**Sealed three-jaw pneumatic gripper: product brief**

**Who needs it, and why**
- Robot cells that load turned parts into lathes and grinders. Coolant and grit wear out open grippers, so users want a sealed one that centres round parts.

**Performance**
- Three jaws in step, 8 mm stroke each
- 1,260 N total grip at 6 bar, gripping inward or outward; supply 3 to 8 bar
- Fingers up to 125 mm long; workpieces up to 6.4 kg, held by friction
- Each jaw's guide bears 105 N m, tipped along or across its travel, and 1,900 N along the gripper's axis

**Size and environment**
- Inside a 140 mm circle with the jaws open
- Finger face at most 65 mm above the wrist; at most 1.2 kg
- IP64 as delivered, IP67 with up to 0.5 bar of purge air
- 0 to 80 °C

**Must fit**
- Wrist: three M8 on a 70 mm circle, or M6 screws from above; two 5 H7 pins, 70 mm apart, on the diameter square to one M8 hole
- Air: two M5 ports in the side, or two M4 ports in the wrist face, 18 mm apart and 32 mm from the pin line
- Fingers: two M5 per jaw, 16 mm apart, in 8 H7 seats 2.6 mm deep
- Position switches: round 6 mm magnetic or 4 mm inductive, changed without opening the seal

**Business**
- 1,200 a year
- Premium product: life and sealing come before cost
- Made by a machine shop for automation parts. There is no money for casting or forging tools, and one fitter assembles with hand tools and simple fixtures.

The designer's answer:

**Force within a 70 mm bolt circle**

The wrist sets the first limit. M8 threads on a 70 mm circle have their inner edge 31 mm from the axis. I choose a 58 mm bore, which leaves 2 mm of wall there, and 1.6 mm at the wider mouth that takes the base cover. The outside is 80 mm.

With a 14 mm rod the smaller piston face is π/4 × (58² − 14²) = 2,488 mm², so 6 bar gives 1,490 N. The grip has to be 1,260 N after friction, so the piston must gain force on its way to the jaws. A sloping hook at each jaw's inner end does this, and keeps all three in step without gears.

A 45° hook needs only 8 mm of piston travel. At a friction of 0.10 it would need about 1,955 N at the piston, which means a 66 mm bore, and that cuts into the M8 threads. I therefore give the piston 11 mm for the jaws' 8 mm, a slope of 36° from the axis. Less 60 N of seal drag, the ramps pass on 1,433 / tan(36.0° + 5.7°) = 1,606 N. The guides' flanks slope by 30°, so their friction takes 0.10 × 1,433 / cos 30° = 165 N. The jaw seals take about 50 N, which leaves about 1,390 N level with the rails. The finger face lies 18 mm above their centre, where tipping raises the guides' friction to 0.19 N for each newton of grip. That leaves (1,606 − 50) / 1.19, or about 1,310 N. It falls to 1,260 N at a friction near 0.11, so the grease matters. The price is air: 56 cm³ a cycle.

Gripping inward uses the smaller face. To open the jaws, air pushes the piston up with 1,585 N, so gripping outward is the easier case.

**Keeping it short**

The longer stroke costs height. The rod's bush and seal need 7.5 mm between cylinder and jaws. I put them in a hub that hangs from the roof, and make the piston a cup whose rim rises round it. A flat roof would add 5.5 mm. The piston stops on the base cover when closed, and on the hub's 22 mm land when open, with 0.2 mm still free above its rim.

The piston is turned from 7075. A PTFE band and an O-ring are all that touch the bore. It carries a bonded ring magnet for the magnetic switches. The rod and the three hooks are one piece of 16MnCr5: turned, milled, case-hardened and ground, with chrome on the rod. Each hook is 10 mm wide on a 4 mm neck, with R0.5 roots. It is 6.5 mm high and stays wholly inside the jaw's slot at both ends of travel; fully open, its top lies 0.2 mm below the slot's end. The rod runs in a pressed phosphor-bronze bush.

**Guides that take 105 N m**

At the height of the rails' centre a jaw is about 34 mm long, and about 33 mm of it stays between its rails through the stroke. Each flank bears over 3.5 mm, and the shorter flanks are 30 mm long. Tipping along the travel gives a peak of 6 × 105,000 / (7 × 30²) = 100 MPa; even annealed, 420 yields at about 345 MPa.

Grooves cut straight into anodised aluminium would save six rails and twelve screws. I don't trust a thin oxide on soft metal at that sliding pressure. So each jaw is hardened, ground and chromed 16MnCr5 between two ground rails of 420 stainless. The rails sit 1 mm deep in the housing's walls. Tipped across, a jaw loads each of its rails with 105 N m / 17 mm = 6.2 kN. Over 30 mm of seat that is about 205 MPa, under half the yield of 7075, and the screws only retain the rail. Tipped along, the seats' peak is up to 100 × 3.5 / 1 = 350 MPa, about three quarters of that yield. A pull of 1,900 N on one jaw gives about 11 MPa on the flanks, less their grease slots.

The finger screws pass through to the jaw. Tipped over the edge of its 13 mm pad, they take 105 N m / 6.5 mm / 2 = 8.1 kN each. A class 12.9 M5 proves at 13.8 kN.

**A lid over moving jaws**

Bellows would suit the stroke, but closed jaws leave only 2.6 mm between their covers near the centre. I use a fixed 1.5 mm plate of 304 with a window for each jaw, and a skirt above it that travels with the jaw and wipes the plate with a rubber lip. The window is 35 mm long, for a 26 mm pad and 8 mm of stroke. A 47.5 mm skirt keeps its lip 1.15 mm beyond the window at either end of travel. With the jaws open the skirt reaches 61.75 mm, so plate and end caps reach 62 mm.

The skirt can't pass the window, so it is a separate adapter, milled from tempered 42CrMo4 and nickel plated. Two sleeves pressed into jaw and adapter hold it when no finger is fitted. Nitrile gaskets lie under the plate and behind each cap. A moulded nitrile seal closes the end of each jaw's channel.

**Air and switches**

No seal may pass over an air hole. Port A's air crosses above the cylinder and comes down through the roof. Port B's enters by a slit in the bore's mouth, below the piston ring's lowest place. A pressed ball closes the cross drilling. A plugged M5 port takes purge air into the jaw chamber.

Two keyhole slots take magnetic switches. Inductive ones go up into closed acetal bushes under the arms, clamped from outside, and their leads leave by open 10 mm grooves. A steel cam in each jaw sets the switch point by a captive screw. There is no other wiring.

**Making 1,200 a year**

Without casting tools, housing, base cover and caps are machined from 7075 bar and hard anodised, which also gives the bore its running surface. Plate and gaskets are laser-cut. Only the two rubber seals need moulds. Cams are sawn from key steel; O-rings, standard screws, clips, dowels, magnet and guide band are bought.

**Order of assembly**

Rod seal, bush and switch bushes go into the housing first. The jaws are slid onto the hooks on a fixture, the plate is laid over them, and the adapters are pressed on, so that the press force never reaches the guides. This head drops into the housing onto its gasket. The rails slide in from the arms' ends, then come caps and plate screws. Piston and base cover follow from below.

**Check against the brief**

- Stroke 8 mm: met nominally, set by the piston's two stops; the hooks' running play takes about 0.05 mm of it.
- 3 to 8 bar: to be tested. At 3 bar the piston still has 746 N against 60 N of seal drag; at 8 bar the hooks' roots and the thin wall beside the M8 threads need proof.
- 1,260 N at 6 bar: not shown at the finger face. The 1,310 N at 0.10 friction is only 4% over, and 0.13 leaves about 1,170 N. Before release the greased friction has to be measured below 0.11, or the piston needs a longer stroke for the same 8 mm. At the tip of a 125 mm finger it is missed. The tip lies 143 mm above the rails' centre, so each newton there adds about 2 × 0.10 × 143 / (22 × cos 30°) = 1.5 N of guide friction. That takes the place of the 165 N, and the grip falls to (1,606 − 50) / 2.5, or about 620 N. More needs a second piston, whose 11 mm stroke alone lifts the finger face to 65.8 mm, past the limit. Question to the buyer, to be answered before release: may the 1,260 N count at the finger face?
- Workpiece 6.4 kg: met at the finger face once the 1,260 N is shown there, as 1,260 N × 0.1 is twice its 63 N weight. Missed with longer fingers: at 50 mm the grip is about 910 N, which holds only 1.4 times the weight, and at 125 mm 620 N × 0.1 = 62 N doesn't quite carry it. With the grease at 0.13 the tip keeps only (1,433 / tan(36.0° + 7.4°) − 50) / 2.95, or about 497 N. So before release the fingers need grit-faced pads with a friction of at least 2 × 63 / 497 = 0.254 on wet parts, to be measured under coolant; the pads may mark ground faces.
- 105 N m and 1,900 N: met for rails and seats by the stresses above. The finger screws' pull is under proof, but their total with the preload, and their fatigue, are to be worked out before release. The jaw's walls, 1.2 mm beside the T-slot and 2.3 mm beside the cam's pocket, and wear, are to be tested.
- 140 mm circle: met, 127 mm over the caps' corners. A valve at the side ports might not stay inside, so it sits in the lines before the wrist.
- Finger face: met, 54.8 mm of the 65 mm allowed.
- Mass: met for the gripper, 1.03 kg of 1.2 kg. It is 1.20 kg if a valve of 170 g is counted in, which leaves no margin, so the valve has to be weighed before it is chosen.
- IP64 and IP67: to be tested.
- 0 to 80 °C: to be tested. The bush loses about 0.007 mm of its press over 60 °C of warming, and keeps at least 0.012 mm.
- Wrist, air and finger faces: met. The front M6 screw's 10 mm head bears on the ledge itself, round a 6.8 mm hole. An 8.5 mm mouth there would leave it a ring only 0.75 mm wide, and call for a washer.
- Switches: met for changing them. Resetting an inductive switch point means taking off that arm's end cap.
- 1,200 a year with one fitter: not shown, the assembly has to be timed.
- Cost: not costed.

One weakness needs a part outside the gripper. The hooks don't lock and there is no spring, so with bare air lines the grip goes when the air goes, and the part falls. A bought pressure-holding valve for both lines, with a hand vent for the air it traps, therefore comes in each gripper's box. It is fitted on the robot's arm just before the wrist, whichever ports are used. A tube that bursts between valve and gripper still drops the part, so these two tubes are kept short. That hazard stays open: the buyer is to be asked whether people are kept clear of a held part. The valve's hold on a 6.4 kg part with the supply cut is to be tested.

Two others stay open. The plate is captive under pressed adapters, so renewing it means pulling them off. Question to the buyer: may that be factory work? And nothing hard limits the squeeze of the plate gasket, so the fitter has to tighten its fifteen screws evenly. Before release it needs 0.4 mm stops at the screws, which aren't in the model yet.

The model that follows leaves out the boxed valve, and has no finger pads yet.

design.py (build123d, millimetres) builds the pieces and their assembly, and ends with product, the parts list, where each made piece names the folder of its shop programs. Its other words: bodies: what moves as one, the first standing still; joins: how the copies of a body hold; joints: a tree, each at 0 in the pose drawn; holds_by: the pair that keeps a setting, or hand, or load; flexible: thin and springy; stops: copies that meet at the end of a range; couples: gears, screws, belts and cables; order: each copy with the way it comes from, and how far; show: about six seconds of the product at work; stands: false if it is held, hung or bolted down; mounted: what a wall, door or bench holds; part_of: the larger machine; carries: the load of its use; yearly: how many are made in a year; spec: the ratings, loads, sizes and flows of such a product; drives: what moves each axis; tools: tool points with their payload; tolerances: datums, sizes and fits that matter, by piece. Part 1 of 2:

FILE: design.py
"""Pneumatic three-jaw centric gripper with sealed cover: 8 mm stroke a jaw, 1,260 N at 6 bar."""

from math import atan2, cos, degrees, hypot, radians, sin, sqrt, tan

from build123d import *


# ---- Layout. Pieces of an arm lie along +X, at their working height, with the jaws closed.
ARMS = (90, 210, 330)
FRONT, AIR_SIDE, PURGE_SIDE = LEDGES = (270, 150, 30)
JAW_STROKE = 8
PISTON_STROKE = 11
SLOPE = JAW_STROKE / PISTON_STROKE
RAMP = degrees(atan2(JAW_STROKE, PISTON_STROKE))  # from the cylinder's axis
OPENING = 4
LIFT = OPENING / SLOPE

# ---- Threads and fits
PITCH = {2.5: 0.45, 3: 0.5, 4: 0.7, 5: 0.8, 8: 1.25}
TAP_DRILL = {2.5: 2.1, 3: 2.5, 4: 3.3, 5: 4.2, 8: 6.8}
CLEARANCE = {2.5: 3.4, 3: 3.4, 4: 4.5, 5: 5.5, 8: 8.4}
DRILL_POINT = 140
RUN_OUT = 2  # pitches of drilled hole under a thread
LEAD_IN = 0.3
RING_LEAD, RING_LEAD_L = 0.4, 0.7  # 30 degree lead-in that an O-ring passes
RUNNING = 0.04
COATED_PLAY = 0.08  # before coating
SUNK_HEAD = 2.24  # head diameter of a countersunk screw, in thread diameters

# ---- Housing
CYLINDER_D = 80
ARM_BOTTOM, LEDGE_Z, HOUSING_TOP = 22, 30.3, 46.4
ARM_W, ARM_END, CORNER_R = 43.4, 52.4, 4
CROTCH_R, BLEND_R = 12, 10
CHANNEL_W, CHANNEL_FLOOR = 21, 27.5
BORE_D, ROD_D = 58, 14
MOUTH_D, MOUTH_TOP = BORE_D + 2 * RING_LEAD, 7.9  # takes the cover's spigot, and lets the piston's ring pass untouched
ROOF_Z, ROOF_HUB_D = 25.5, 38  # the piston's rim rises round the hub that carries the rod bush
ROD_HOLE_D, ROD_GROOVE_D, ROD_GROOVE_W = 14.2, 16.5, 2.2  # the bush closes the rod seal's groove
ROD_BUSH_D, ROD_BUSH_L, ROD_BUSH_PRESS = 18, 4.6, 0.05  # pressed in on a mandrel that sizes it to 14 H7
ROD_BUSH_Z, ROD_BUSH_LEAD = CHANNEL_FLOOR - ROD_BUSH_L, 0.6  # its chamfer clears the reamer's run-out

MOUNT_R, MOUNT_THREAD, MOUNT_DEPTH = 35, 8, 17
MOUNT_SEAT_Z, MOUNT_RECESS_W = 24.1, 10.4  # the front screw's head bears on the ledge, between the switch slots
PIN_D, PIN_ANGLES = 5, (AIR_SIDE - 90, AIR_SIDE + 90)

# ---- Air: M5 ports in the side, M4 ports in the base. A closes, B opens.
PORT_THREAD, PORT_DEPTH, PORT_Z = 5, 4.5, 13.3
SPOT_FACE_D, SPOT_FACE_R = 8, 39.5
BASE_PORT_THREAD, BASE_PORT_SPAN, BASE_PORT_OFFSET = 4, 18, 32
RISER_R = hypot(BASE_PORT_OFFSET, BASE_PORT_SPAN / 2)
PORT_SPREAD = degrees(atan2(BASE_PORT_SPAN / 2, BASE_PORT_OFFSET))
PORT_A, PORT_B = AIR_SIDE + PORT_SPREAD, AIR_SIDE - PORT_SPREAD
RISER_D, CROSS_D, PURGE_D = 3.2, 2.6, 2.4
CROSS_Z, INLET_R = 27.6, 26.5  # A runs above the bore and comes down through the roof
FEED_H, FEED_CUTTER_D = 1.5, 12  # B comes in by a slit in the bore's mouth, under the piston
RISER_TOP = {PORT_A: 28.4, PORT_B: PORT_Z}
RISER_SEAT_D, FACE_SEAL_DEPTH = 6.1, 0.75  # the ring lies clear of the base port's thread
BALL_D, BALL_SEAT_D, BALL_SEAT_DEPTH = 3, 2.95, 2.6
PURGE_ANGLE, PURGE_Z, PURGE_DEPTH = 15, 26.8, 6
PURGE_WAY_Z, PURGE_OUTLET_R = 27.6, 13.2
SIDE_PORTS = {PORT_A: (PORT_Z, PORT_DEPTH), PORT_B: (PORT_Z, PORT_DEPTH), PURGE_ANGLE: (PURGE_Z, PURGE_DEPTH)}
BASE_PLUG_L, PURGE_PLUG_L = 3, 4  # set screws with thread sealant close the ports that aren't in use

# ---- Round keyways of 6.2 for 6 mm magnetic switches; a groove and a seat for a 4 mm inductive switch under each arm
SLOT_ANGLES = (FRONT - 13, FRONT + 13)
SLOT_R, SLOT_D, SLOT_MOUTH, SLOT_NOTCH_W = 36.7, 6.25, 4.4, 6.6  # 6.2 once anodised
SENSOR_R, GROOVE_W = 38, 10
SENSOR_BORE, SENSOR_DEPTH = 4.1, 5  # a switch of 1.5 mm range stands 0.8 from the cam
BUSH_D, BUSH_PRESS, BUSH_FLANGE_D, BUSH_FLANGE_H = 7, 0.08, 10.2, 0.5
BUSH_GLAND_D, BUSH_GLAND_H = 8.7, 1.25  # O-ring under the flange
# Each clamp screw is reached from outside, in a flank that faces away from the front (1: the arm's left)
CLAMP_SIDES = dict(zip(ARMS, (-1, -1, 1)))
CLAMP_THREAD, CLAMP_Z, CLAMP_L, CLAMP_HOLE_D, CLAMP_SUNK = 2.5, 23.9, 10, 2.6, 9

# ---- Base cover
COVER_H, COVER_TOP = 4.3, 7.4
COVER_DISH_D, COVER_DISH_DEPTH = 50, 0.3
SPIGOT_D, SPIGOT_BORE = MOUTH_D - COATED_PLAY, 52.6  # the piston lands on the spigot
SPIGOT_GROOVE_D, SPIGOT_GROOVE_Z, SPIGOT_GROOVE_W = 57.2, 4.85, 1.3
SPIGOT_NOTCH_W, SPIGOT_NOTCH_Z = 10, 6.7  # lets port B's air under the piston
COVER_FLOOR, COVER_WELL_D, COVER_WELL_FLOOR = 4, 21, 2.5  # room for the piston's web and hub
COVER_SCREW_R = 35
COVER_SCREW_ANGLES = [arm + side * 16 for arm in ARMS for side in (-1, 1)]
COVER_THREAD, COVER_SCREW_L, COVER_SEAT_Z, COVER_TAPPED = 4, 10, 3, 10
M4_HEAD_D, M4_HEAD_H, M4_COUNTERBORE = 7, 2.8, 7.5

# ---- Piston; heights are from its rim's underside. Only its guide band and its ring touch the bore
PISTON_D, PISTON_H, RIM_CHAMFER = 57.7, 6.9, 0.2
BAND_GROOVE_D, BAND_GROOVE_Z, BAND_GROOVE_W = 54.9, 0.5, 2.5  # for 2.5 x 1.55 guide strip
BAND_T, BAND_W, BAND_GAP = 1.5, 2.4, 2
RING_GROOVE_D, RING_GROOVE_Z, RING_GROOVE_W = 54.6, 3.6, 2.6
WEB_D, WEB_BOTTOM, WEB_TOP = 51, -2.9, 1.6
HUB_D, HUB_BOTTOM = 20, -4.6
PILOT_D, PILOT_DEPTH, CENTRE_SEAT_D = ROD_D - RUNNING, 2, 7.6
MAGNET_OD, MAGNET_ID, MAGNET_H, GLUE_GAP = 50, 44, 2, 0.1
PISTON_THREAD, PISTON_SCREW_L, ROD_TAPPED = 5, 12, 9
STOP_D, STOP_H, STOP_Z = 22, 0.5, COVER_TOP + WEB_TOP + PISTON_STROKE  # the roof's land on which the web stops
ROD_END_Z = COVER_TOP + WEB_TOP - PILOT_DEPTH
ROD_SEAL_Z = ROD_BUSH_Z - ROD_GROOVE_W / 2

# ---- Wedge hook and the jaws' T-slots; depths are square to the ramp
JAW_BOTTOM = 27.8
WEDGE_H, WEDGE_R, WEDGE_FILLET = 6.5, 22, 12
HOOK_W, HOOK_T, WEB_W = 10, 3.5, 5
RAMP_FOOT, LIP_T = 14.5, 3
SIDE_GAP, BACK_GAP = 0.2, 0.4  # the roots of the T-slots are as sharp as the disc cutter
HOOK_ROOT_R = 0.5
NECK_W = WEB_W - 2 * HOOK_ROOT_R  # the roots' radii lie within the web's width, clear of the jaw's lips
HOOK_LEAD_L = 1.5  # the closing ramp is relieved at its top, so that a jaw that tips doesn't bear on the hook's thin edge
HOOK_LEAD_START = WEDGE_H / cos(radians(RAMP)) - SLOPE * LIP_T - HOOK_LEAD_L  # up the ramp, from its foot

# ---- Guide rails
RAIL_Z, RAIL_H, RAIL_ANGLE = 36.6, 11, 60
RAIL_BACK, RAIL_NOSE = 11.5, 6.7  # from the arm's middle
RAIL_START, RAIL_L = 8.3, 44
RAIL_SEAT_PLAY = 0.05  # any rail goes into any milled seat; rails are graded in pairs to their jaw
RAIL_LEAD = 0.6  # lifts the jaw seal's lips as the rail goes in
RAIL_SCREWS_X, RAIL_THREAD, RAIL_SCREW_L, RAIL_SCREW_SEAT = (26.8, 37.9), 4, 12, 18.9

# ---- Base jaw
JAW_W, JAW_WAIST = 20.4, 12.8
JAW_NOSE, JAW_END, NOSE_W = 3, 41.8, 9  # the pad overhangs the end, and keeps the seal down
JAW_SHOULDER, JAW_TOP = 45.5, 48.9
JAW_PAD_L, JAW_PAD_W, JAW_PAD_R = 26, 13, 1
GREASE_X, GREASE_W, GREASE_L = (23, 32), 3, 10  # slots across each guide groove, filled for life
POCKET_START, POCKET_END, POCKET_W, POCKET_TOP, POCKET_R = 26, 40, 8.2, 35.1, 1.6

# ---- Switch cam. Its screw turns in the jaw's end wall, captive between its shoulder and an E-clip
CAM_X, CAM_L, CAM_W, CAM_H = 32, 4, 8, 7  # DIN 6880 key steel
CAM_THREAD, CAM_SCREW_Z, CAM_SCREW_L, CAM_JOURNAL_D = 3, 31.3, 15, 3.1
CAM_HEAD_D, CAM_HEAD_H, CAM_SHOULDER_D = 6, 2, 4.5
CAM_KEY, CAM_KEY_DEPTH, CAM_KEY_HOLE, CAM_KEY_HOLE_DEPTH = 2, 1.8, 2.05, 2.6
HEAD_SQUEEZE = 0.3  # the head presses the jaw seal, which holds the seal on and keeps the setting
CLIP_GROOVE_D, CLIP_D, CLIP_T, CLIP_MOUTH, END_PLAY = 2.3, 6, 0.6, 1.95, 0.05  # DIN 6799
CLIP_DEPTH = JAW_END - POCKET_END + END_PLAY  # from the shoulder
CAM_CORNER = POCKET_R - sqrt(POCKET_R ** 2 - (POCKET_R - (POCKET_W - CAM_W) / 2) ** 2)
CAM_RANGE = (POCKET_START + CAM_CORNER - CAM_X + CAM_L / 2, POCKET_END - CAM_CORNER - CAM_X - CAM_L / 2)

FINGER_X, FINGER_PITCH, FINGER_THREAD, FINGER_TAPPED, FINGER_FACE = 30, 16, 5, 8, 54.8
FINGER_HOLES = [(FINGER_X + side * FINGER_PITCH / 2, 0) for side in (-1, 1)]
SLEEVE_D, SLEEVE_L, SLEEVE_SEAT = 8, 4.8, 2.6
LONGEST_FINGER = 125
LOWER_SEAT, SLEEVE_PRESS = 2.4, 0.02  # the lower sleeves are pressed into jaw and adapter

# ---- Jaw seal
SEAL_T, SEAL_LIP, SEAL_RELIEF, SEAL_SQUEEZE = 2.4, 0.5, 1, 0.3
CAM_SHOULDER_L = SEAL_T - HEAD_SQUEEZE
SEAL_FRAME_START, SEAL_RIB_W, SEAL_RIB_SQUEEZE = 6.6, 1.3, 0.2  # the rib wipes the plate inboard of the window
SEAL_VENT_W = 6  # gap in the rib, for purge air and for the air that the jaw displaces

# ---- Cover set
REACH, CAP_W = 62, 35.2
GASKET_T, GASKET_FITTED = 0.5, 0.4  # under the plate
# Each cap seats on its rim, metal to metal, round the recess of its gasket; two dowels hold its top flush
CAP_GASKET_T, CAP_RECESS, CAP_RIM, CAP_RECESS_R, GASKET_ROOM = 1, 0.8, 0.8, 2.6, 0.3
GASKET_PROUD = 0.2  # the cap gasket's ends press into the plate gasket
DOWEL_D, DOWEL_L, DOWEL_Y, DOWEL_Z, DOWEL_SEAT, CAP_DOWEL_SEAT = 2.5, 8, 14, 37, 4.5, 4
CAP_DOWEL_HOLE = 2.55  # the dowels are tight in the housing and slip into the cap, which comes off by hand
CAP_POCKET_W, CAP_POCKET_DEPTH, CAP_POCKET_FLOOR, CAP_POCKET_R = 21.6, 5, 27.2, 4.2
CAP_SCREW_Y, CAP_SCREW_Z, CAP_THREAD, CAP_SCREW_L, CAP_TAPPED = 13.5, 28.5, 3, 10, 7
CAP_COUNTERBORE, CAP_SEAT = 6.8, 57
PLATE_T, PLATE_CROTCH_R = 1.5, 16
PLATE_BOTTOM = HOUSING_TOP + GASKET_FITTED
PLATE_TOP = PLATE_BOTTOM + PLATE_T
PLATE_THREAD, PLATE_SCREW_L, PLATE_TAPPED, COUNTERSINK_D = 2.5, 6, 5, 5.8
TIP_SCREW_X, MID_SCREW_X, PLATE_SCREW_Y, INNER_SCREW_R = 58.1, 33.6, 14, 18
WINDOW_GAP = 0.5
WINDOW_X = FINGER_X + JAW_STROKE / 2
WINDOW_L, WINDOW_W = JAW_PAD_L + JAW_STROKE + 2 * WINDOW_GAP, JAW_PAD_W + 2 * WINDOW_GAP
SKIRT_L, SKIRT_W, SKIRT_R, SKIRT_TOP = 47.5, 21.2, 3.3, 52
PAD_L, PAD_W, PAD_R = 33.3, 16.3, 0.5
WIPER_INSET, WIPER_W, WIPER_DEPTH = 0.6, 2, 2  # groove under the skirt
WIPER_FOOT, WIPER_GRIP = 1.1, 0.15  # the foot's height, and its squeeze at each wall
WIPER_LIP, WIPER_ROOT, WIPER_TIP = 1, 0.9, 0.5

ON_BASE = (Align.CENTER, Align.CENTER, Align.MIN)
UNDER_TOP = (Align.CENTER, Align.CENTER, Align.MAX)
OUTWARD = (Align.MIN, Align.CENTER)
UP_AND_OUT = (Align.MIN, Align.MIN)

# The jaw's sloping inner face: X runs into the jaw, Z up the ramp.
RAMP_PLANE = Plane((RAMP_FOOT, 0, JAW_BOTTOM), x_dir=(cos(radians(RAMP)), 0, sin(radians(RAMP))),
                   z_dir=(-sin(radians(RAMP)), 0, cos(radians(RAMP))))


def polar(angle, out, across=0):
    """The point that lies `out` along the direction `angle` and `across` to its left."""
    c, s = cos(radians(angle)), sin(radians(angle))
    return (out * c - across * s, out * s + across * c)


def facing(angle, out, z, across=0):
    """An upright plane at that point, looking along `angle`."""
    return Plane((*polar(angle, out, across), z), x_dir=(*polar(angle + 90, 1), 0), z_dir=(*polar(angle, 1), 0))


def underside(angle, out, z):
    """A plane at that point, looking down."""
    return Plane((*polar(angle, out), z), x_dir=(1, 0, 0), z_dir=(0, 0, -1))


TIP_SCREWS = [polar(arm, TIP_SCREW_X, side * PLATE_SCREW_Y) for arm in ARMS for side in (-1, 1)]
HOUSING_SCREWS = [polar(arm, MID_SCREW_X, side * PLATE_SCREW_Y) for arm in ARMS for side in (-1, 1)]
HOUSING_SCREWS += [polar(ledge, INNER_SCREW_R) for ledge in LEDGES]
PLATE_SCREWS = HOUSING_SCREWS + TIP_SCREWS
RAIL_SEATS = [facing(arm + side * 90, RAIL_SCREW_SEAT, RAIL_Z, -side * x)
              for arm in ARMS for side in (1, -1) for x in RAIL_SCREWS_X]
CLAMP_MOUTHS = [facing(arm + side * 90, ARM_W / 2, CLAMP_Z, -side * SENSOR_R) for arm, side in CLAMP_SIDES.items()]
DOWEL_MOUTHS = [facing(arm, ARM_END, DOWEL_Z, side * DOWEL_Y) for arm in ARMS for side in (-1, 1)]


class Drilled(BasePartObject):
    """A blind hole along -Z that ends in the drill's point; with `thread`, tapped `tapped` deep."""

    def __init__(self, d, depth, thread=0, tapped=0):
        tip = depth + d / 2 / tan(radians(DRILL_POINT / 2))
        mouth = [(thread / 2, 0), (thread / 2, -tapped), (d / 2, -tapped)] if thread else [(d / 2, 0)]
        with BuildPart() as hole:
            with BuildSketch(Plane.XZ):
                Polygon((0, 0), *mouth, (d / 2, -depth), (0, -tip), align=None)
            revolve(axis=Axis.Z)
        super().__init__(hole.part, mode=Mode.SUBTRACT)


class Tapped(Drilled):
    """A blind tapped hole along -Z."""

    def __init__(self, thread, depth):
        super().__init__(TAP_DRILL[thread], depth + RUN_OUT * PITCH[thread], thread, depth)


class Seat(BasePartObject):
    """A flat-bottomed bore along -Z, with a lead-in chamfer if one is given."""

    def __init__(self, d, depth, lead=0):
        mouth = [(d / 2 + lead, 0), (d / 2, -lead)] if lead else [(d / 2, 0)]
        with BuildPart() as hole:
            with BuildSketch(Plane.XZ):
                Polygon((0, 0), *mouth, (d / 2, -depth), (0, -depth), align=None)
            revolve(axis=Axis.Z)
        super().__init__(hole.part, mode=Mode.SUBTRACT)


def reamed(d, depth):
    """A blind dowel hole along -Z, with its lead-in and the drill's run-out."""
    Seat(d, depth, LEAD_IN)
    Drilled(d - 0.2, depth + 1)


def star(length, width, tip_r, crotch_r, start=ARMS[0]):
    """Three arms at 120 degrees, rounded at their tips and where they meet."""
    with BuildSketch() as outline:
        crotch = width / 2 / tan(radians(60))
        Polygon(*[polar(start + turn, x, y) for turn in (0, 120, 240)
                  for x, y in ((length, -width / 2), (length, width / 2), (crotch, width / 2))], align=None)
        if tip_r:
            fillet(outline.vertices().sort_by_distance((0, 0, 0))[3:], tip_r)
        if crotch_r:
            fillet(outline.vertices().sort_by_distance((0, 0, 0))[:3], crotch_r)
    return outline.sketch


def ledge_outline():
    """The arms blended into the cylinder."""
    arms = star(ARM_END, ARM_W, CORNER_R, 0)
    with BuildSketch() as outline:
        add(arms)
        Circle(CYLINDER_D / 2)
        fillet([v for v in outline.vertices() if abs(hypot(v.X, v.Y) - CYLINDER_D / 2) < 0.01], BLEND_R)
    return outline.sketch


def notches(angles, centre_r, width):
    """U-shaped notches that open outward through the cylinder's wall."""
    with BuildSketch() as outline:
        for angle in angles:
            SlotCenterPoint(polar(angle, centre_r + width / 2), polar(angle, centre_r), width)
    return outline.sketch


def rail_half_height(y, play=0):
    """Half the height of a rail at y from the arm's middle, its flanks moved out by `play`."""
    flank = radians(RAIL_ANGLE / 2)
    return RAIL_H / 2 - (CHANNEL_W / 2 - y) * tan(flank) + play / cos(flank)


def waisted(width, waist, bottom, top, play):
    """The section that runs between two rails."""
    outer, inner = rail_half_height(width / 2, play), rail_half_height(waist / 2, play)
    half = [(width / 2, bottom), (width / 2, RAIL_Z - outer), (waist / 2, RAIL_Z - inner),
            (waist / 2, RAIL_Z + inner), (width / 2, RAIL_Z + outer), (width / 2, top)]
    with BuildSketch() as section:
        Polygon(*half, *[(-y, z) for y, z in reversed(half)], align=None)
    return section.sketch


def skirt_band(outer_inset, inner_inset):
    """A band that follows the adapter's skirt."""
    with BuildSketch() as band:
        with Locations((FINGER_X, 0)):
            for inset, mode in ((outer_inset, Mode.ADD), (inner_inset, Mode.SUBTRACT)):
                RectangleRounded(SKIRT_L - 2 * inset, SKIRT_W - 2 * inset, SKIRT_R - inset, mode=mode)
    return band.sketch


def make_housing():
    rim = CYLINDER_D / 2
    with BuildPart() as housing:
        # Cylinder, ledges and arms
        with BuildSketch(Plane.XY.offset(COVER_H)):
            Circle(rim)
        extrude(amount=ARM_BOTTOM - COVER_H)
        extrude(Plane.XY.offset(ARM_BOTTOM) * ledge_outline(), LEDGE_Z - ARM_BOTTOM)
        extrude(Plane.XY.offset(LEDGE_Z) * star(ARM_END, ARM_W, CORNER_R, CROTCH_R), HOUSING_TOP - LEDGE_Z)

        # Bore, with a lead-in for the base O-ring and one for the piston's ring; the roof with its hub and stop
        with BuildSketch(Plane.XZ):
            Polygon((0, COVER_H), (MOUTH_D / 2 + RING_LEAD, COVER_H), (MOUTH_D / 2, COVER_H + RING_LEAD_L),
                    (MOUTH_D / 2, MOUTH_TOP), (BORE_D / 2, MOUTH_TOP + RING_LEAD_L), (BORE_D / 2, ROOF_Z),
                    (ROOF_HUB_D / 2, ROOF_Z), (ROOF_HUB_D / 2, STOP_Z + STOP_H), (STOP_D / 2, STOP_Z + STOP_H),
                    (STOP_D / 2, STOP_Z), (0, STOP_Z), align=None)
        revolve(axis=Axis.Z, mode=Mode.SUBTRACT)

        # Seats of the rod's bush and seal
        with Locations((0, 0, CHANNEL_FLOOR)):
            Seat(ROD_BUSH_D, ROD_BUSH_L, LEAD_IN)
            Seat(ROD_HOLE_D, CHANNEL_FLOOR - STOP_Z)
        with Locations((0, 0, ROD_BUSH_Z)):
            Seat(ROD_GROOVE_D, ROD_GROOVE_W, LEAD_IN)

        # Jaw channels with a lead-in for the jaw seals, and the seats of the rails in their walls
        channels = star(REACH, CHANNEL_W, 0, 0)
        extrude(Plane.XY.offset(CHANNEL_FLOOR) * channels, HOUSING_TOP, mode=Mode.SUBTRACT)
        top_edges = housing.edges().filter_by(GeomType.LINE).group_by(Axis.Z)[-1]
        chamfer([edge for edge in top_edges if channels.distance_to(edge.center() - (0, 0, HOUSING_TOP)) < 0.01], LEAD_IN)
        extrude(Plane.XY.offset(RAIL_Z) * star(REACH, 2 * RAIL_BACK, 0, 0), RAIL_H / 2, both=True, mode=Mode.SUBTRACT)
        with Locations(*[seat.offset(ARM_W / 2 - RAIL_SCREW_SEAT) for seat in RAIL_SEATS]):
            Seat(M4_COUNTERBORE, ARM_W / 2 - RAIL_SCREW_SEAT)
            Seat(CLEARANCE[RAIL_THREAD], (ARM_W - CHANNEL_W) / 2)

        # Threads for plate, caps and base cover, and the caps' dowel holes
        with Locations(*[(x, y, HOUSING_TOP) for x, y in HOUSING_SCREWS]):
            Tapped(PLATE_THREAD, PLATE_TAPPED)
        with Locations(*[facing(arm, ARM_END, CAP_SCREW_Z, side * CAP_SCREW_Y) for arm in ARMS for side in (-1, 1)]):
            Tapped(CAP_THREAD, CAP_TAPPED)
        with Locations(*DOWEL_MOUTHS):
            reamed(DOWEL_D, DOWEL_SEAT)
        with Locations(*[underside(angle, COVER_SCREW_R, COVER_H) for angle in COVER_SCREW_ANGLES]):
            Tapped(COVER_THREAD, COVER_TAPPED)

        # Wrist face: threads, pin holes, and the recesses for screws from above
        with Locations(*[underside(ledge, MOUNT_R, COVER_H) for ledge in LEDGES]):
            Drilled(TAP_DRILL[MOUNT_THREAD], LEDGE_Z, MOUNT_THREAD, MOUNT_DEPTH - COVER_H)
        with Locations(*[underside(angle, MOUNT_R, COVER_H) for angle in PIN_ANGLES]):
            reamed(PIN_D, MOUNT_DEPTH - COVER_H)
        extrude(Plane.XY.offset(MOUNT_SEAT_Z) * notches((AIR_SIDE, PURGE_SIDE), MOUNT_R, MOUNT_RECESS_W),
                LEDGE_Z - MOUNT_SEAT_Z, mode=Mode.SUBTRACT)

        # Keyhole slots for the magnetic switches
        with BuildSketch(Plane.XY.offset(COVER_H)):
            with Locations(*[Rot(0, 0, angle) * Pos(SLOT_R, 0) for angle in SLOT_ANGLES]):
                Circle(SLOT_D / 2)
                Rectangle(SLOT_D, SLOT_MOUTH, align=OUTWARD)
        extrude(amount=LEDGE_Z - COVER_H, mode=Mode.SUBTRACT)

        # Grooves, seats and clamp threads for the inductive switches
        extrude(notches(ARMS, SENSOR_R, GROOVE_W), ARM_BOTTOM, mode=Mode.SUBTRACT)
        with Locations(*[(*polar(arm, SENSOR_R), CHANNEL_FLOOR) for arm in ARMS]):
            Seat(BUSH_FLANGE_D, BUSH_FLANGE_H)
            Seat(BUSH_D, CHANNEL_FLOOR - ARM_BOTTOM)
            with Locations((0, 0, -BUSH_FLANGE_H)):
                Seat(BUSH_GLAND_D, BUSH_GLAND_H, LEAD_IN)
        with Locations(*[mouth.offset(BLEND_R) for mouth in CLAMP_MOUTHS]):
            Drilled(CLAMP_HOLE_D, BLEND_R + CLAMP_SUNK)
            Seat(CLAMP_THREAD, BLEND_R + ARM_W / 2)

        # Ports A and B each meet a riser from the base; neither opens where a seal runs
        for angle, top in RISER_TOP.items():
            with Locations(underside(angle, RISER_R, COVER_H)):
                Drilled(RISER_D, top - COVER_H)
        with Locations(facing(PORT_A, rim, CROSS_Z)):
            Seat(BALL_SEAT_D, BALL_SEAT_DEPTH)
            Drilled(CROSS_D, rim - INLET_R + CROSS_D / 2)
        with Locations(underside(PORT_A, INLET_R, ROOF_Z)):
            Drilled(RISER_D, CROSS_Z - ROOF_Z)
        with Locations((*polar(PORT_B, RISER_R - FEED_CUTTER_D / 2), MOUTH_TOP)):
            Seat(FEED_CUTTER_D, FEED_H)
        for angle, (z, depth) in SIDE_PORTS.items():
            with Locations(facing(angle, SPOT_FACE_R, z)):
                Cylinder(SPOT_FACE_D / 2, 2, align=ON_BASE, mode=Mode.SUBTRACT)
                Tapped(PORT_THREAD, depth)

        # Purge passage, over the roof into the wedge chamber
        with Locations(facing(PURGE_ANGLE, rim, PURGE_WAY_Z)):
            Drilled(PURGE_D, rim - PURGE_OUTLET_R)
    return housing.part


def make_base_cover():
    spigot, rim = SPIGOT_D / 2, CYLINDER_D / 2
    with BuildPart() as cover:
        with BuildSketch(Plane.XZ):
            Polygon((0, COVER_DISH_DEPTH), (COVER_DISH_D / 2, COVER_DISH_DEPTH), (COVER_DISH_D / 2, 0), (rim, 0),
                    (rim, COVER_H), (spigot, COVER_H), (spigot, COVER_TOP - LEAD_IN), (spigot - LEAD_IN, COVER_TOP),
                    (0, COVER_TOP), align=None)
            with Locations((SPIGOT_GROOVE_D / 2, SPIGOT_GROOVE_Z)):
                Rectangle(spigot, SPIGOT_GROOVE_W, align=UP_AND_OUT, mode=Mode.SUBTRACT)
        revolve(axis=Axis.Z)
        # Room for the piston, the way of port B's air, and the seats of the risers' O-rings
        with Locations((0, 0, COVER_TOP)):
            Seat(SPIGOT_BORE, COVER_TOP - COVER_FLOOR)
            Seat(COVER_WELL_D, COVER_TOP - COVER_WELL_FLOOR)
        with BuildSketch(Plane.XY.offset(SPIGOT_NOTCH_Z)):
            Rectangle(rim, SPIGOT_NOTCH_W, rotation=PORT_B, align=OUTWARD)
        extrude(amount=COVER_TOP, mode=Mode.SUBTRACT)
        with Locations(*[(*polar(port, RISER_R), COVER_H) for port in (PORT_A, PORT_B)]):
            Seat(RISER_SEAT_D, FACE_SEAL_DEPTH)
            Hole(BASE_PORT_THREAD / 2)
        with Locations(*[underside(angle, COVER_SCREW_R, 0) for angle in COVER_SCREW_ANGLES]):
            CounterBoreHole(CLEARANCE[COVER_THREAD] / 2, M4_COUNTERBORE / 2, COVER_SEAT_Z)
        with Locations(*[polar(ledge, MOUNT_R) for ledge in LEDGES]):
            Hole(CLEARANCE[MOUNT_THREAD] / 2)
        with Locations(*[polar(angle, MOUNT_R) for angle in PIN_ANGLES]):
            Hole(CLEARANCE[PIN_D] / 2)
        extrude(notches(SLOT_ANGLES, SLOT_R, SLOT_NOTCH_W), COVER_H, mode=Mode.SUBTRACT)
        extrude(notches(ARMS, SENSOR_R, GROOVE_W), COVER_H, mode=Mode.SUBTRACT)
    return cover.part


def make_piston():
    rim = PISTON_D / 2
    with BuildPart() as piston:
        with BuildSketch(Plane.XZ):
            Polygon((0, HUB_BOTTOM), (HUB_D / 2, HUB_BOTTOM), (HUB_D / 2, WEB_BOTTOM), (WEB_D / 2, WEB_BOTTOM), (WEB_D / 2, 0),
                    (rim, 0), (rim, PISTON_H - RIM_CHAMFER), (rim - RIM_CHAMFER, PISTON_H), (0, PISTON_H), align=None)
            for d, z, width in ((BAND_GROOVE_D, BAND_GROOVE_Z, BAND_GROOVE_W), (RING_GROOVE_D, RING_GROOVE_Z, RING_GROOVE_W)):
                with Locations((d / 2, z)):
                    Rectangle(rim, width, align=UP_AND_OUT, mode=Mode.SUBTRACT)
        revolve(axis=Axis.Z)
        # Hollow for the roof's hub, with the magnet's seat at its top
        with Locations((0, 0, PISTON_H)):
            Seat(MAGNET_OD + 2 * GLUE_GAP, MAGNET_H)
            Seat(MAGNET_ID, PISTON_H - WEB_TOP)
        with Locations((0, 0, WEB_TOP)):
            Seat(PILOT_D, PILOT_DEPTH, LEAD_IN)
            Seat(CENTRE_SEAT_D, PILOT_DEPTH + FACE_SEAL_DEPTH)
        with Locations(underside(0, 0, HUB_BOTTOM)):
            CounterSinkHole(CLEARANCE[PISTON_THREAD] / 2, SUNK_HEAD * PISTON_THREAD / 2, counter_sink_angle=90)
    return piston.part


def make_rod_bush():
    with BuildPart() as bush:
        Cylinder((ROD_BUSH_D + ROD_BUSH_PRESS) / 2, ROD_BUSH_L, align=ON_BASE)
        chamfer(bush.edges().sort_by(Axis.Z)[0], ROD_BUSH_LEAD, LEAD_IN)
        with Locations((0, 0, ROD_BUSH_L)):
            Seat(ROD_D, ROD_BUSH_L, LEAD_IN)
    return bush.part


def wedge_outline():
    return star(WEDGE_R, HOOK_W, 0, WEDGE_FILLET, start=0)


def hook_grooves():
    """The grooves in both flanks of the hook on +X: rounded at their roots, with a lead-in at the top of the closing ramp."""
    ramp, run_out = LIP_T + RUNNING / 2, WEDGE_H
    lead_end = (ramp + run_out * LEAD_IN / HOOK_LEAD_L, HOOK_LEAD_START + run_out)
    floor = Plane(RAMP_PLANE.origin, x_dir=RAMP_PLANE.x_dir, z_dir=(0, -1, 0)).offset(NECK_W / 2)
    with BuildPart() as grooves:
        with BuildSketch(floor):
            Polygon((-BACK_GAP, -run_out), (ramp, -run_out), (ramp, HOOK_LEAD_START), lead_end, (-BACK_GAP, lead_end[1]), align=None)
        extrude(amount=HOOK_W / 2)
        fillet(grooves.edges().group_by(Axis.Y)[-1], HOOK_ROOT_R)
        mirror(about=Plane.XZ)
    return grooves.part


def make_wedge_hook():
    grooves = hook_grooves()
    with BuildPart() as wedge:
        extrude(Plane.XY.offset(JAW_BOTTOM) * wedge_outline(), WEDGE_H)
        # Each arm: the ramp that opens the jaw, and a groove in each flank whose outer wall closes it
        for turn in (0, 120, 240):
            with BuildSketch(Plane(Rot(0, 0, turn) * RAMP_PLANE.location)):
                with Locations((LIP_T + HOOK_T - RUNNING / 2, 0)):
                    Rectangle(WEDGE_R, 2 * HOOK_W, align=OUTWARD)
            extrude(amount=2 * WEDGE_H, both=True, mode=Mode.SUBTRACT)
            add(grooves, rotation=(0, 0, turn), mode=Mode.SUBTRACT)
        rod = (ROD_D - COATED_PLAY) / 2
        with BuildSketch(Plane.XZ):
            Polygon((0, ROD_END_Z), (rod - RING_LEAD, ROD_END_Z), (rod, ROD_END_Z + RING_LEAD_L), (rod, JAW_BOTTOM),
                    (0, JAW_BOTTOM), align=None)
        revolve(axis=Axis.Z)
        with Locations(underside(0, 0, ROD_END_Z)):
            Tapped(PISTON_THREAD, ROD_TAPPED)
    return wedge.part


def jaw_outline():
    """The jaw from above: its nose is cut back to 120 degrees, so that the three close on each other."""
    shoulder = JAW_NOSE + (JAW_W - NOSE_W) / 2 / tan(radians(60))
    half = [(JAW_END, JAW_W / 2), (shoulder, JAW_W / 2), (JAW_NOSE, NOSE_W / 2)]
    with BuildSketch() as outline:
        Polygon(*half, *[(x, -y) for x, y in reversed(half)], align=None)
    return outline.sketch


def make_base_jaw():
    with BuildPart() as jaw:
        extrude(Plane.YZ * waisted(JAW_W, JAW_WAIST, JAW_BOTTOM, JAW_SHOULDER, RUNNING / 2), JAW_END)
        extrude(jaw_outline(), JAW_TOP, mode=Mode.INTERSECT)
        # Sloping inner face with the T-slot for the hook
        with BuildSketch(RAMP_PLANE):
            Rectangle(JAW_END, 2 * JAW_W, align=(Align.MAX, Align.CENTER))
            Rectangle(LIP_T, WEB_W + 2 * SIDE_GAP, align=OUTWARD)
            with Locations((LIP_T, 0)):
                Rectangle(HOOK_T, HOOK_W + 2 * SIDE_GAP, align=OUTWARD)
        extrude(amount=JAW_END, both=True, mode=Mode.SUBTRACT)
        # Grease slots
        with BuildSketch(*[facing(side * 90, JAW_WAIST / 2, RAIL_Z, -side * x) for side in (-1, 1) for x in GREASE_X]):
            SlotOverall(GREASE_L, GREASE_W, rotation=90)
        extrude(amount=JAW_W, mode=Mode.SUBTRACT)
        # Pad with the finger threads
        with BuildSketch(Plane.XY.offset(JAW_SHOULDER)):
            with Locations((FINGER_X, 0)):
                RectangleRounded(JAW_PAD_L, JAW_PAD_W, JAW_PAD_R)
        extrude(amount=JAW_TOP - JAW_SHOULDER)
        with Locations(*[(x, y, JAW_TOP) for x, y in FINGER_HOLES]):
            Seat(SLEEVE_D, SLEEVE_SEAT, LEAD_IN)
            Tapped(FINGER_THREAD, SLEEVE_SEAT + FINGER_TAPPED)
        # Pocket for the switch cam, and the hole for its screw
        with BuildSketch(Plane.XY.offset(JAW_BOTTOM)):
            with Locations((POCKET_START, 0)):
                RectangleRounded(POCKET_END - POCKET_START, POCKET_W, POCKET_R, align=OUTWARD)
        extrude(amount=POCKET_TOP - JAW_BOTTOM, mode=Mode.SUBTRACT)
        with Locations(facing(0, JAW_END, CAM_SCREW_Z)):
            Seat(CAM_JOURNAL_D, JAW_END - POCKET_END)
    return jaw.part


def rail_section():
    back, nose = (RAIL_H - RAIL_SEAT_PLAY) / 2, rail_half_height(RAIL_NOSE)
    shoulder = RAIL_NOSE + (back - nose) / tan(radians(RAIL_ANGLE / 2))
    with BuildSketch() as section:
        Polygon((RAIL_BACK, -back), (RAIL_BACK, back), (shoulder, back), (RAIL_NOSE, nose), (RAIL_NOSE, -nose),
                (shoulder, -back), align=None)
    return section.sketch


def make_guide_rail():
    with BuildPart() as rail:
        extrude(Plane.YZ.offset(RAIL_START) * rail_section(), RAIL_L)
        chamfer(rail.faces().sort_by(Axis.X)[0].edges(), RAIL_LEAD)
        with Locations(*[facing(90, RAIL_BACK, 0, -x) for x in RAIL_SCREWS_X]):
            Hole(RAIL_THREAD / 2)
    return rail.part


def make_jaw_seal():
    def section(grown):
        return waisted(CHANNEL_W + 2 * grown, 2 * (RAIL_NOSE + grown), CHANNEL_FLOOR - grown, JAW_SHOULDER, -grown)

    with BuildPart() as seal:
        # End piece with two lips that wipe channel and rails
        stations = ((0, 0), (SEAL_LIP, 0), (SEAL_T / 2, SEAL_RELIEF), (SEAL_T - SEAL_LIP, 0), (SEAL_T, 0))
        loft([Plane.YZ.offset(JAW_END + x) * section(SEAL_SQUEEZE - relief) for x, relief in stations], ruled=True)
        # Frame round the jaw's pad, thinned to a lip along each wall
        edge = CHANNEL_W / 2 + SEAL_SQUEEZE
        half = [(edge, JAW_SHOULDER), (edge, JAW_SHOULDER + SEAL_LIP), (edge - SEAL_RELIEF, HOUSING_TOP)]
        with BuildSketch(Plane.YZ.offset(SEAL_FRAME_START)):
            Polygon(*half, *[(-y, z) for y, z in reversed(half)], align=None)
        extrude(amount=JAW_END + SEAL_T - SEAL_FRAME_START)
        with BuildSketch(Plane.XY.offset(JAW_SHOULDER)):
            with Locations((FINGER_X, 0)):
                RectangleRounded(JAW_PAD_L, JAW_PAD_W, JAW_PAD_R)
        extrude(amount=HOUSING_TOP - JAW_SHOULDER, mode=Mode.SUBTRACT)
        # Rib across its inner end, which keeps the grease in; its gap joins the wedge chamber to the room under skirt and cap
        start, end, crest = SEAL_FRAME_START, SEAL_FRAME_START + SEAL_RIB_W, PLATE_BOTTOM + SEAL_RIB_SQUEEZE
        with BuildSketch(Plane.XZ):
            Polygon((start, JAW_SHOULDER), (end, JAW_SHOULDER), (end, HOUSING_TOP), (start + SEAL_LIP, crest), (start, crest), align=None)
        extrude(amount=edge, both=True)
        with BuildSketch(Plane.XY.offset(HOUSING_TOP)):
            with Locations((start, 0)):
                Rectangle(SEAL_RIB_W, SEAL_VENT_W, align=OUTWARD)
        extrude(amount=crest - HOUSING_TOP, mode=Mode.SUBTRACT)
        with Locations(facing(0, JAW_END + SEAL_T, CAM_SCREW_Z)):
            Seat(CAM_SHOULDER_D, SEAL_T)
    return seal.part


def make_cam_screw():
    """Its shoulder seats on z = 0."""
    with BuildPart() as screw:
        Cylinder(CAM_THREAD / 2, CAM_SCREW_L, align=UNDER_TOP)
        Cylinder(CAM_SHOULDER_D / 2, CAM_SHOULDER_L, align=ON_BASE)
        with Locations((0, 0, CAM_SHOULDER_L)):
            Cylinder(CAM_HEAD_D / 2, CAM_HEAD_H, align=ON_BASE)
        ends = screw.edges().filter_by(GeomType.CIRCLE).sort_by(Axis.Z)
        chamfer([ends[0], ends[-1]], LEAD_IN)
        with BuildSketch(Plane.XZ):
            with Locations((CLIP_GROOVE_D / 2, -CLIP_DEPTH - CLIP_T - END_PLAY)):
                Rectangle(CAM_THREAD, CLIP_T + END_PLAY, align=UP_AND_OUT)
        revolve(axis=Axis.Z, mode=Mode.SUBTRACT)
        top = Plane.XY.offset(CAM_SHOULDER_L + CAM_HEAD_H)
        with Locations(top):
            Drilled(CAM_KEY_HOLE, CAM_KEY_HOLE_DEPTH)
        extrude(top * hexagon(CAM_KEY), -CAM_KEY_DEPTH, mode=Mode.SUBTRACT)
    return screw.part


def make_switch_cam():
    with BuildPart() as cam:
        Box(CAM_W, CAM_H, CAM_L)
        Hole(CAM_THREAD / 2)
    return cam.part


def make_sensor_bush():
    """Closed at the top, so that the channel stays sealed without a switch."""
    length = CHANNEL_FLOOR - ARM_BOTTOM
    with BuildPart() as bush:
        Cylinder((BUSH_D + BUSH_PRESS) / 2, length, align=ON_BASE)
        chamfer(bush.edges().sort_by(Axis.Z)[0], LEAD_IN)
        with Locations((0, 0, length)):
            Cylinder((BUSH_FLANGE_D - SIDE_GAP) / 2, BUSH_FLANGE_H, align=UNDER_TOP)
        with Locations(underside(0, 0, 0)):
            Seat(SENSOR_BORE, SENSOR_DEPTH)
        # The clamp screw passes through the wall, which locks the bush, and bears on the switch's steel barrel
        with Locations(facing(0, BUSH_D, CLAMP_Z - ARM_BOTTOM)):
            Seat(CLAMP_HOLE_D, BUSH_D)
    return bush.part


def cap_outline():
    with BuildSketch() as outline:
        with Locations((ARM_END, 0)):
            Rectangle(REACH - ARM_END, CAP_W, align=OUTWARD)
        fillet(outline.vertices().group_by(Axis.X)[-1], CORNER_R)
    return outline.sketch


def cap_recess(top, inset=0):
    """The gasket's recess in a cap's inner face, up to `top`; Y is the height."""
    rim = CAP_RIM + inset
    with BuildSketch() as outline:
        with Locations((0, top)):
            Rectangle(CAP_W - 2 * rim, top - ARM_BOTTOM - rim, align=(Align.CENTER, Align.MAX))
        fillet(outline.vertices().group_by(Axis.Y)[0], CAP_RECESS_R - inset)
    return outline.sketch


def make_end_cap():
    with BuildPart() as cap:
        extrude(Plane.XY.offset(ARM_BOTTOM) * cap_outline(), HOUSING_TOP - ARM_BOTTOM)
        # Pocket that the cam screw's head runs into, the gasket's recess and the dowel holes
        with BuildSketch(Plane.XY.offset(CAP_POCKET_FLOOR)):
            with Locations((ARM_END, 0)):
                RectangleRounded(2 * CAP_POCKET_DEPTH, CAP_POCKET_W, CAP_POCKET_R)
        extrude(amount=HOUSING_TOP, mode=Mode.SUBTRACT)
        extrude(Plane.YZ.offset(ARM_END) * cap_recess(HOUSING_TOP), CAP_RECESS, mode=Mode.SUBTRACT)
        with Locations(*[facing(180, -ARM_END - CAP_RECESS, DOWEL_Z, side * DOWEL_Y) for side in (-1, 1)]):
            reamed(CAP_DOWEL_HOLE, CAP_DOWEL_SEAT - CAP_RECESS)
        with Locations(*[facing(0, REACH, CAP_SCREW_Z, side * CAP_SCREW_Y) for side in (-1, 1)]):
            CounterBoreHole(CLEARANCE[CAP_THREAD] / 2, CAP_COUNTERBORE / 2, REACH - CAP_SEAT)
        with Locations(*[(TIP_SCREW_X, side * PLATE_SCREW_Y, HOUSING_TOP) for side in (-1, 1)]):
            Tapped(PLATE_THREAD, PLATE_TAPPED)
    return cap.part


def make_cap_gasket():
    top = HOUSING_TOP + GASKET_PROUD
    outline = cap_recess(top, GASKET_ROOM)
    with BuildPart() as gasket:
        with BuildSketch():
            add(outline)
            with Locations((0, top)):
                Rectangle(CAP_POCKET_W, 2 * (top - CAP_POCKET_FLOOR), mode=Mode.SUBTRACT)
            with Locations((-CAP_SCREW_Y, CAP_SCREW_Z), (CAP_SCREW_Y, CAP_SCREW_Z)):
                Circle(CLEARANCE[CAP_THREAD] / 2, mode=Mode.SUBTRACT)
            with Locations((-DOWEL_Y, DOWEL_Z), (DOWEL_Y, DOWEL_Z)):
                Circle(DOWEL_D / 2, mode=Mode.SUBTRACT)
        extrude(amount=CAP_GASKET_T)
    return gasket.part


def plate_outline():
    return star(REACH, CAP_W, CORNER_R, PLATE_CROTCH_R)


def make_cover_plate():
    with BuildPart() as plate:
        extrude(plate_outline(), PLATE_T)
        # Windows for the jaws' pads, which stay under the skirts through the stroke
        with BuildSketch():
            with PolarLocations(WINDOW_X, len(ARMS), ARMS[0]):
                RectangleRounded(WINDOW_L, WINDOW_W, JAW_PAD_R)
        extrude(amount=PLATE_T, mode=Mode.SUBTRACT)
        with Locations(*[(x, y, PLATE_T) for x, y in PLATE_SCREWS]):
            CounterSinkHole(CLEARANCE[PLATE_THREAD] / 2, COUNTERSINK_D / 2, counter_sink_angle=90)
    return plate.part


def make_plate_gasket():
    with BuildPart() as gasket:
        extrude(plate_outline(), GASKET_T)
        extrude(star(ARM_END + CAP_POCKET_DEPTH, CAP_POCKET_W, CAP_POCKET_R, CAP_POCKET_R), GASKET_T, mode=Mode.SUBTRACT)
        with Locations(*PLATE_SCREWS):
            Hole(CLEARANCE[PLATE_THREAD] / 2)
    return gasket.part


def make_jaw_adapter():
    with BuildPart() as adapter:
        with BuildSketch(Plane.XY.offset(JAW_TOP)):
            with Locations((FINGER_X, 0)):
                RectangleRounded(SKIRT_L, SKIRT_W, SKIRT_R)
        extrude(amount=SKIRT_TOP - JAW_TOP)
        with BuildSketch(Plane.XY.offset(SKIRT_TOP)):
            with Locations((FINGER_X, 0)):
                RectangleRounded(PAD_L, PAD_W, PAD_R)
        extrude(amount=FINGER_FACE - SKIRT_TOP)
        with Locations(*[(x, y, FINGER_FACE) for x, y in FINGER_HOLES]):
            CounterBoreHole(CLEARANCE[FINGER_THREAD] / 2, SLEEVE_D / 2, SLEEVE_SEAT)
        # Seats of the lower sleeves, and the groove of the seal
        with Locations(*[underside(0, x, JAW_TOP) for x, _ in FINGER_HOLES]):
            Seat(SLEEVE_D, LOWER_SEAT, LEAD_IN)
        extrude(Plane.XY.offset(JAW_TOP) * skirt_band(WIPER_INSET, WIPER_INSET + WIPER_W), WIPER_DEPTH, mode=Mode.SUBTRACT)
    return adapter.part


def make_adapter_seal():
    """A foot that is pressed between both walls of the adapter's groove, and a lip that the plate bends up by 0.4."""
    outer, inner, sole = WIPER_INSET, WIPER_INSET + WIPER_W, WIPER_DEPTH - WIPER_FOOT
    section = [(outer - WIPER_GRIP, sole), (outer - WIPER_GRIP, WIPER_DEPTH), (inner + WIPER_GRIP, WIPER_DEPTH),
               (inner + WIPER_GRIP, sole), (outer + WIPER_TIP, -WIPER_LIP), (outer, -WIPER_LIP),
               (outer, WIPER_TIP - WIPER_LIP), (inner - WIPER_ROOT, sole)]
    with BuildSketch() as skirt:
        with Locations((FINGER_X, 0)):
            RectangleRounded(SKIRT_L, SKIRT_W, SKIRT_R)
    with BuildPart() as seal:
        with BuildSketch(Plane.YZ.offset(FINGER_X)):
            Polygon(*[(SKIRT_W / 2 - inset, z) for inset, z in section], align=None)
        sweep(path=skirt.sketch.face().outer_wire())
    return seal.part


def make_centring_sleeve():
    with BuildPart() as sleeve:
        Cylinder((SLEEVE_D + SLEEVE_PRESS) / 2, SLEEVE_L, align=ON_BASE)
        chamfer(sleeve.edges().filter_by(GeomType.CIRCLE), LEAD_IN)
        Hole(CLEARANCE[FINGER_THREAD] / 2)
    return sleeve.part


# ---- Bought parts

def make_tube(outer, inner, length):
    with BuildPart() as tube:
        Cylinder(outer / 2, length, align=ON_BASE)
        Hole(inner / 2)
    return tube.part


def make_o_ring(bore, cord):
    with BuildPart() as ring:
        Torus((bore + cord) / 2, cord / 2)
    return ring.part


def make_ball():
    with BuildPart() as ball:
        Sphere(BALL_D / 2)
    return ball.part


def six_lobe(across):
    """ISO 10664 socket, by its size across the lobes."""
    with BuildSketch() as socket:
        Circle(across / 2)
        with PolarLocations(0.55 * across, 6):
            Circle(0.19 * across, mode=Mode.SUBTRACT)
    return socket.sketch


def hexagon(flats):
    with BuildSketch() as socket:
        RegularPolygon(flats / 2, 6, major_radius=False)
    return socket.sketch


def make_guide_band():
    with BuildPart() as band:
        Cylinder(BAND_GROOVE_D / 2 + BAND_T, BAND_W, align=ON_BASE)
        Hole(BAND_GROOVE_D / 2)
        Box(BORE_D, BAND_GAP, BAND_W, align=(Align.MIN, Align.CENTER, Align.MIN), mode=Mode.SUBTRACT)
    return band.part


def make_e_clip():
    """Open toward +Y."""
    with BuildPart() as clip:
        with BuildSketch():
            Circle(CLIP_D / 2)
            Circle(CLIP_GROOVE_D / 2, mode=Mode.SUBTRACT)
            Rectangle(CLIP_MOUTH, CLIP_D, align=(Align.CENTER, Align.MIN), mode=Mode.SUBTRACT)
        extrude(amount=CLIP_T)
    return clip.part


def make_dowel():
    with BuildPart() as dowel:
        Cylinder(DOWEL_D / 2, DOWEL_L, align=ON_BASE)
        chamfer(dowel.edges().filter_by(GeomType.CIRCLE), DOWEL_D / 10)
    return dowel.part

def make_head_screw(d, length, head_d, head_h, socket):
    with BuildPart() as screw:
        Cylinder(head_d / 2, head_h, align=ON_BASE)
        fillet(screw.edges().sort_by(Axis.Z)[-1], d / 10)
        Cylinder(d / 2, length, align=UNDER_TOP)
        chamfer(screw.edges().sort_by(Axis.Z)[0], d / 10)
        extrude(Plane.XY.offset(head_h) * socket, -0.6 * head_h, mode=Mode.SUBTRACT)
    return screw.part


def make_sunk_screw(d, length, socket):
    with BuildPart() as screw:
        Cylinder(d / 2, length, align=UNDER_TOP)
        chamfer(screw.edges().sort_by(Axis.Z)[0], d / 10)
        Cone(d / 2, SUNK_HEAD * d / 2, (SUNK_HEAD - 1) * d / 2, align=UNDER_TOP)
        extrude(socket, -0.44 * d, mode=Mode.SUBTRACT)
    return screw.part


def make_set_screw(d, length):
    with BuildPart() as screw:
        Cylinder(d / 2, length, align=UNDER_TOP)
        chamfer(screw.edges().sort_by(Axis.Z)[0], 0.12 * d)
        extrude(hexagon(d / 2), -0.4 * d, mode=Mode.SUBTRACT)
    return screw.part


if __name__ == "__main__":
    arms = [Rot(0, 0, arm) for arm in ARMS]
    jaws = [arm * Pos(OPENING, 0, 0) for arm in arms]
    piston_z = COVER_TOP + LIFT
    gasket_sunk = (GASKET_T - GASKET_FITTED) / 2
    plate_screw_z = PLATE_TOP - (COUNTERSINK_D - SUNK_HEAD * PLATE_THREAD) / 2

    jaw, rail, jaw_seal, cam, cam_screw = make_base_jaw(), make_guide_rail(), make_jaw_seal(), make_switch_cam(), make_cam_screw()
    bush, cap, cap_gasket = make_sensor_bush(), make_end_cap(), make_cap_gasket()
    adapter, adapter_seal, sleeve = make_jaw_adapter(), make_adapter_seal(), make_centring_sleeve()
    rail_screw = make_head_screw(RAIL_THREAD, RAIL_SCREW_L, M4_HEAD_D, M4_HEAD_H, six_lobe(3.95))
    base_screw = make_head_screw(COVER_THREAD, COVER_SCREW_L, M4_HEAD_D, M4_HEAD_H, hexagon(2.5))
    cap_screw = make_head_screw(CAP_THREAD, CAP_SCREW_L, 5.5, 2.4, six_lobe(2.8))
    piston_screw = make_sunk_screw(PISTON_THREAD, PISTON_SCREW_L, hexagon(3))
    plate_screw = make_sunk_screw(PLATE_THREAD, PLATE_SCREW_L, six_lobe(2.4))
    clamp_screw, base_plug = make_set_screw(CLAMP_THREAD, CLAMP_L), make_set_screw(BASE_PORT_THREAD, BASE_PLUG_L)
    clip, dowel, riser_ring, bush_ring = make_e_clip(), make_dowel(), make_o_ring(4, 1), make_o_ring(BUSH_D, 1)

    assembly = Compound(children=[
        Pos(0, 0, 0) * make_housing(),  # Housing-1
        Pos(0, 0, 0) * make_base_cover(),  # Base cover-1
        Pos(0, 0, SPIGOT_GROOVE_Z + SPIGOT_GROOVE_W / 2) * make_o_ring(57, 1),  # Base O-ring-1
        *[Pos(*polar(port, RISER_R), COVER_H - FACE_SEAL_DEPTH / 2) * riser_ring for port in (PORT_A, PORT_B)],  # Passage O-ring
        *[underside(angle, COVER_SCREW_R, COVER_SEAT_Z).location * base_screw for angle in COVER_SCREW_ANGLES],  # Base screw
        *[underside(port, RISER_R, SIDE_GAP).location * base_plug for port in (PORT_A, PORT_B)],  # Base port plug
        facing(PORT_A, CYLINDER_D / 2 - BALL_D / 2 - SIDE_GAP, CROSS_Z).location * make_ball(),  # Sealing ball-1
        facing(PURGE_ANGLE, SPOT_FACE_R, PURGE_Z).location * make_set_screw(PORT_THREAD, PURGE_PLUG_L),  # Purge plug-1
        Pos(0, 0, ROD_SEAL_Z) * make_o_ring(ROD_D, 1.5),  # Rod O-ring-1
        Pos(0, 0, ROD_BUSH_Z) * make_rod_bush(),  # Rod bush-1
        *[Pos(*polar(arm, SENSOR_R), ARM_BOTTOM) * Rot(0, 0, arm + side * 90) * bush for arm, side in CLAMP_SIDES.items()],  # Sensor bush
        *[Pos(*polar(arm, SENSOR_R), CHANNEL_FLOOR - BUSH_FLANGE_H - BUSH_GLAND_H + 0.5) * bush_ring for arm in ARMS],  # Bush O-ring
        *[mouth.offset(SENSOR_BORE / 2 + CLAMP_L - ARM_W / 2).location * clamp_screw for mouth in CLAMP_MOUTHS],  # Sensor clamp screw
        *[arm * Pos(0, 0, RAIL_Z) * Rot(flip, 0, 0) * rail for arm in arms for flip in (0, 180)],  # Guide rail
        *[seat.location * rail_screw for seat in RAIL_SEATS],  # Rail screw
        *[mouth.offset(-DOWEL_SEAT).location * dowel for mouth in DOWEL_MOUTHS],  # Cap dowel
        *[facing(arm, ARM_END - (CAP_GASKET_T - CAP_RECESS) / 2, 0).location * cap_gasket for arm in ARMS],  # Cap gasket
        *[arm * cap for arm in arms],  # End cap
        *[facing(arm, CAP_SEAT, CAP_SCREW_Z, side * CAP_SCREW_Y).location * cap_screw for arm in ARMS for side in (-1, 1)],  # Cap screw
        Pos(0, 0, HOUSING_TOP - gasket_sunk) * make_plate_gasket(),  # Plate gasket-1
        Pos(0, 0, PLATE_BOTTOM) * make_cover_plate(),  # Cover plate-1
        *[Pos(x, y, plate_screw_z) * plate_screw for x, y in PLATE_SCREWS],  # Plate screw
        Pos(0, 0, piston_z) * make_piston(),  # Piston-1
        Pos(0, 0, piston_z + RING_GROOVE_Z + RING_GROOVE_W / 2) * make_o_ring(54.5, 2),  # Piston O-ring-1
        Pos(0, 0, piston_z + BAND_GROOVE_Z + (BAND_GROOVE_W - BAND_W) / 2) * make_guide_band(),  # Guide band-1
        Pos(0, 0, piston_z + PISTON_H - MAGNET_H) * make_tube(MAGNET_OD, MAGNET_ID, MAGNET_H),  # Ring magnet-1
        Pos(0, 0, ROD_END_Z + LIFT - FACE_SEAL_DEPTH / 2) * make_o_ring(5.5, 1),  # Centre O-ring-1
        underside(0, 0, piston_z + HUB_BOTTOM).location * piston_screw,  # Piston screw-1
        arms[0] * Pos(0, 0, LIFT) * make_wedge_hook(),  # Wedge hook-1
        *[place * jaw for place in jaws],  # Base jaw
        *[place * jaw_seal for place in jaws],  # Jaw seal
        *[place * facing(0, CAM_X, CAM_SCREW_Z).location * cam for place in jaws],  # Switch cam
        *[place * facing(0, JAW_END, CAM_SCREW_Z).location * cam_screw for place in jaws],  # Cam screw
        *[place * facing(0, JAW_END - CLIP_DEPTH - CLIP_T, CAM_SCREW_Z).location * clip for place in jaws],  # Cam clip
        *[place * Pos(x, y, JAW_TOP - SLEEVE_SEAT) * sleeve for place in jaws for x, y in FINGER_HOLES],  # Centring sleeve
        *[place * Pos(0, 0, JAW_TOP) * adapter_seal for place in jaws],  # Adapter seal
        *[place * adapter for place in jaws],  # Jaw adapter
    ])


UP, DOWN = [0, 0, 1], [0, 0, -1]
NUMBERED_ARMS = list(enumerate(ARMS, 1))
ANODISED = "#3b3b3d anodised aluminium"


def way(angle):
    return [*polar(angle, 1), 0]


def copies(name, count, batch=1):
    """The names of one batch of `count` copies."""
    return [f"{name}-{count * (batch - 1) + n}" for n in range(1, count + 1)]


def put(names, side, travel=30):
    return {"put": [names] if isinstance(names, str) else names, "from": side, "travel": travel}


def thread(d, start, end, male=True):
    return [{"male": male, "d": d, "pitch": PITCH[d], "from": [0, 0, start], "to": [0, 0, end]}]


def bought_screw(name, d, length, finish="zinc steel", head=0):
    return {"bought": f"{name} M{d}x{length}, with locking patch", "material": finish.removeprefix("zinc "),
            "finish": finish, "threads": thread(d, -head, -length)}
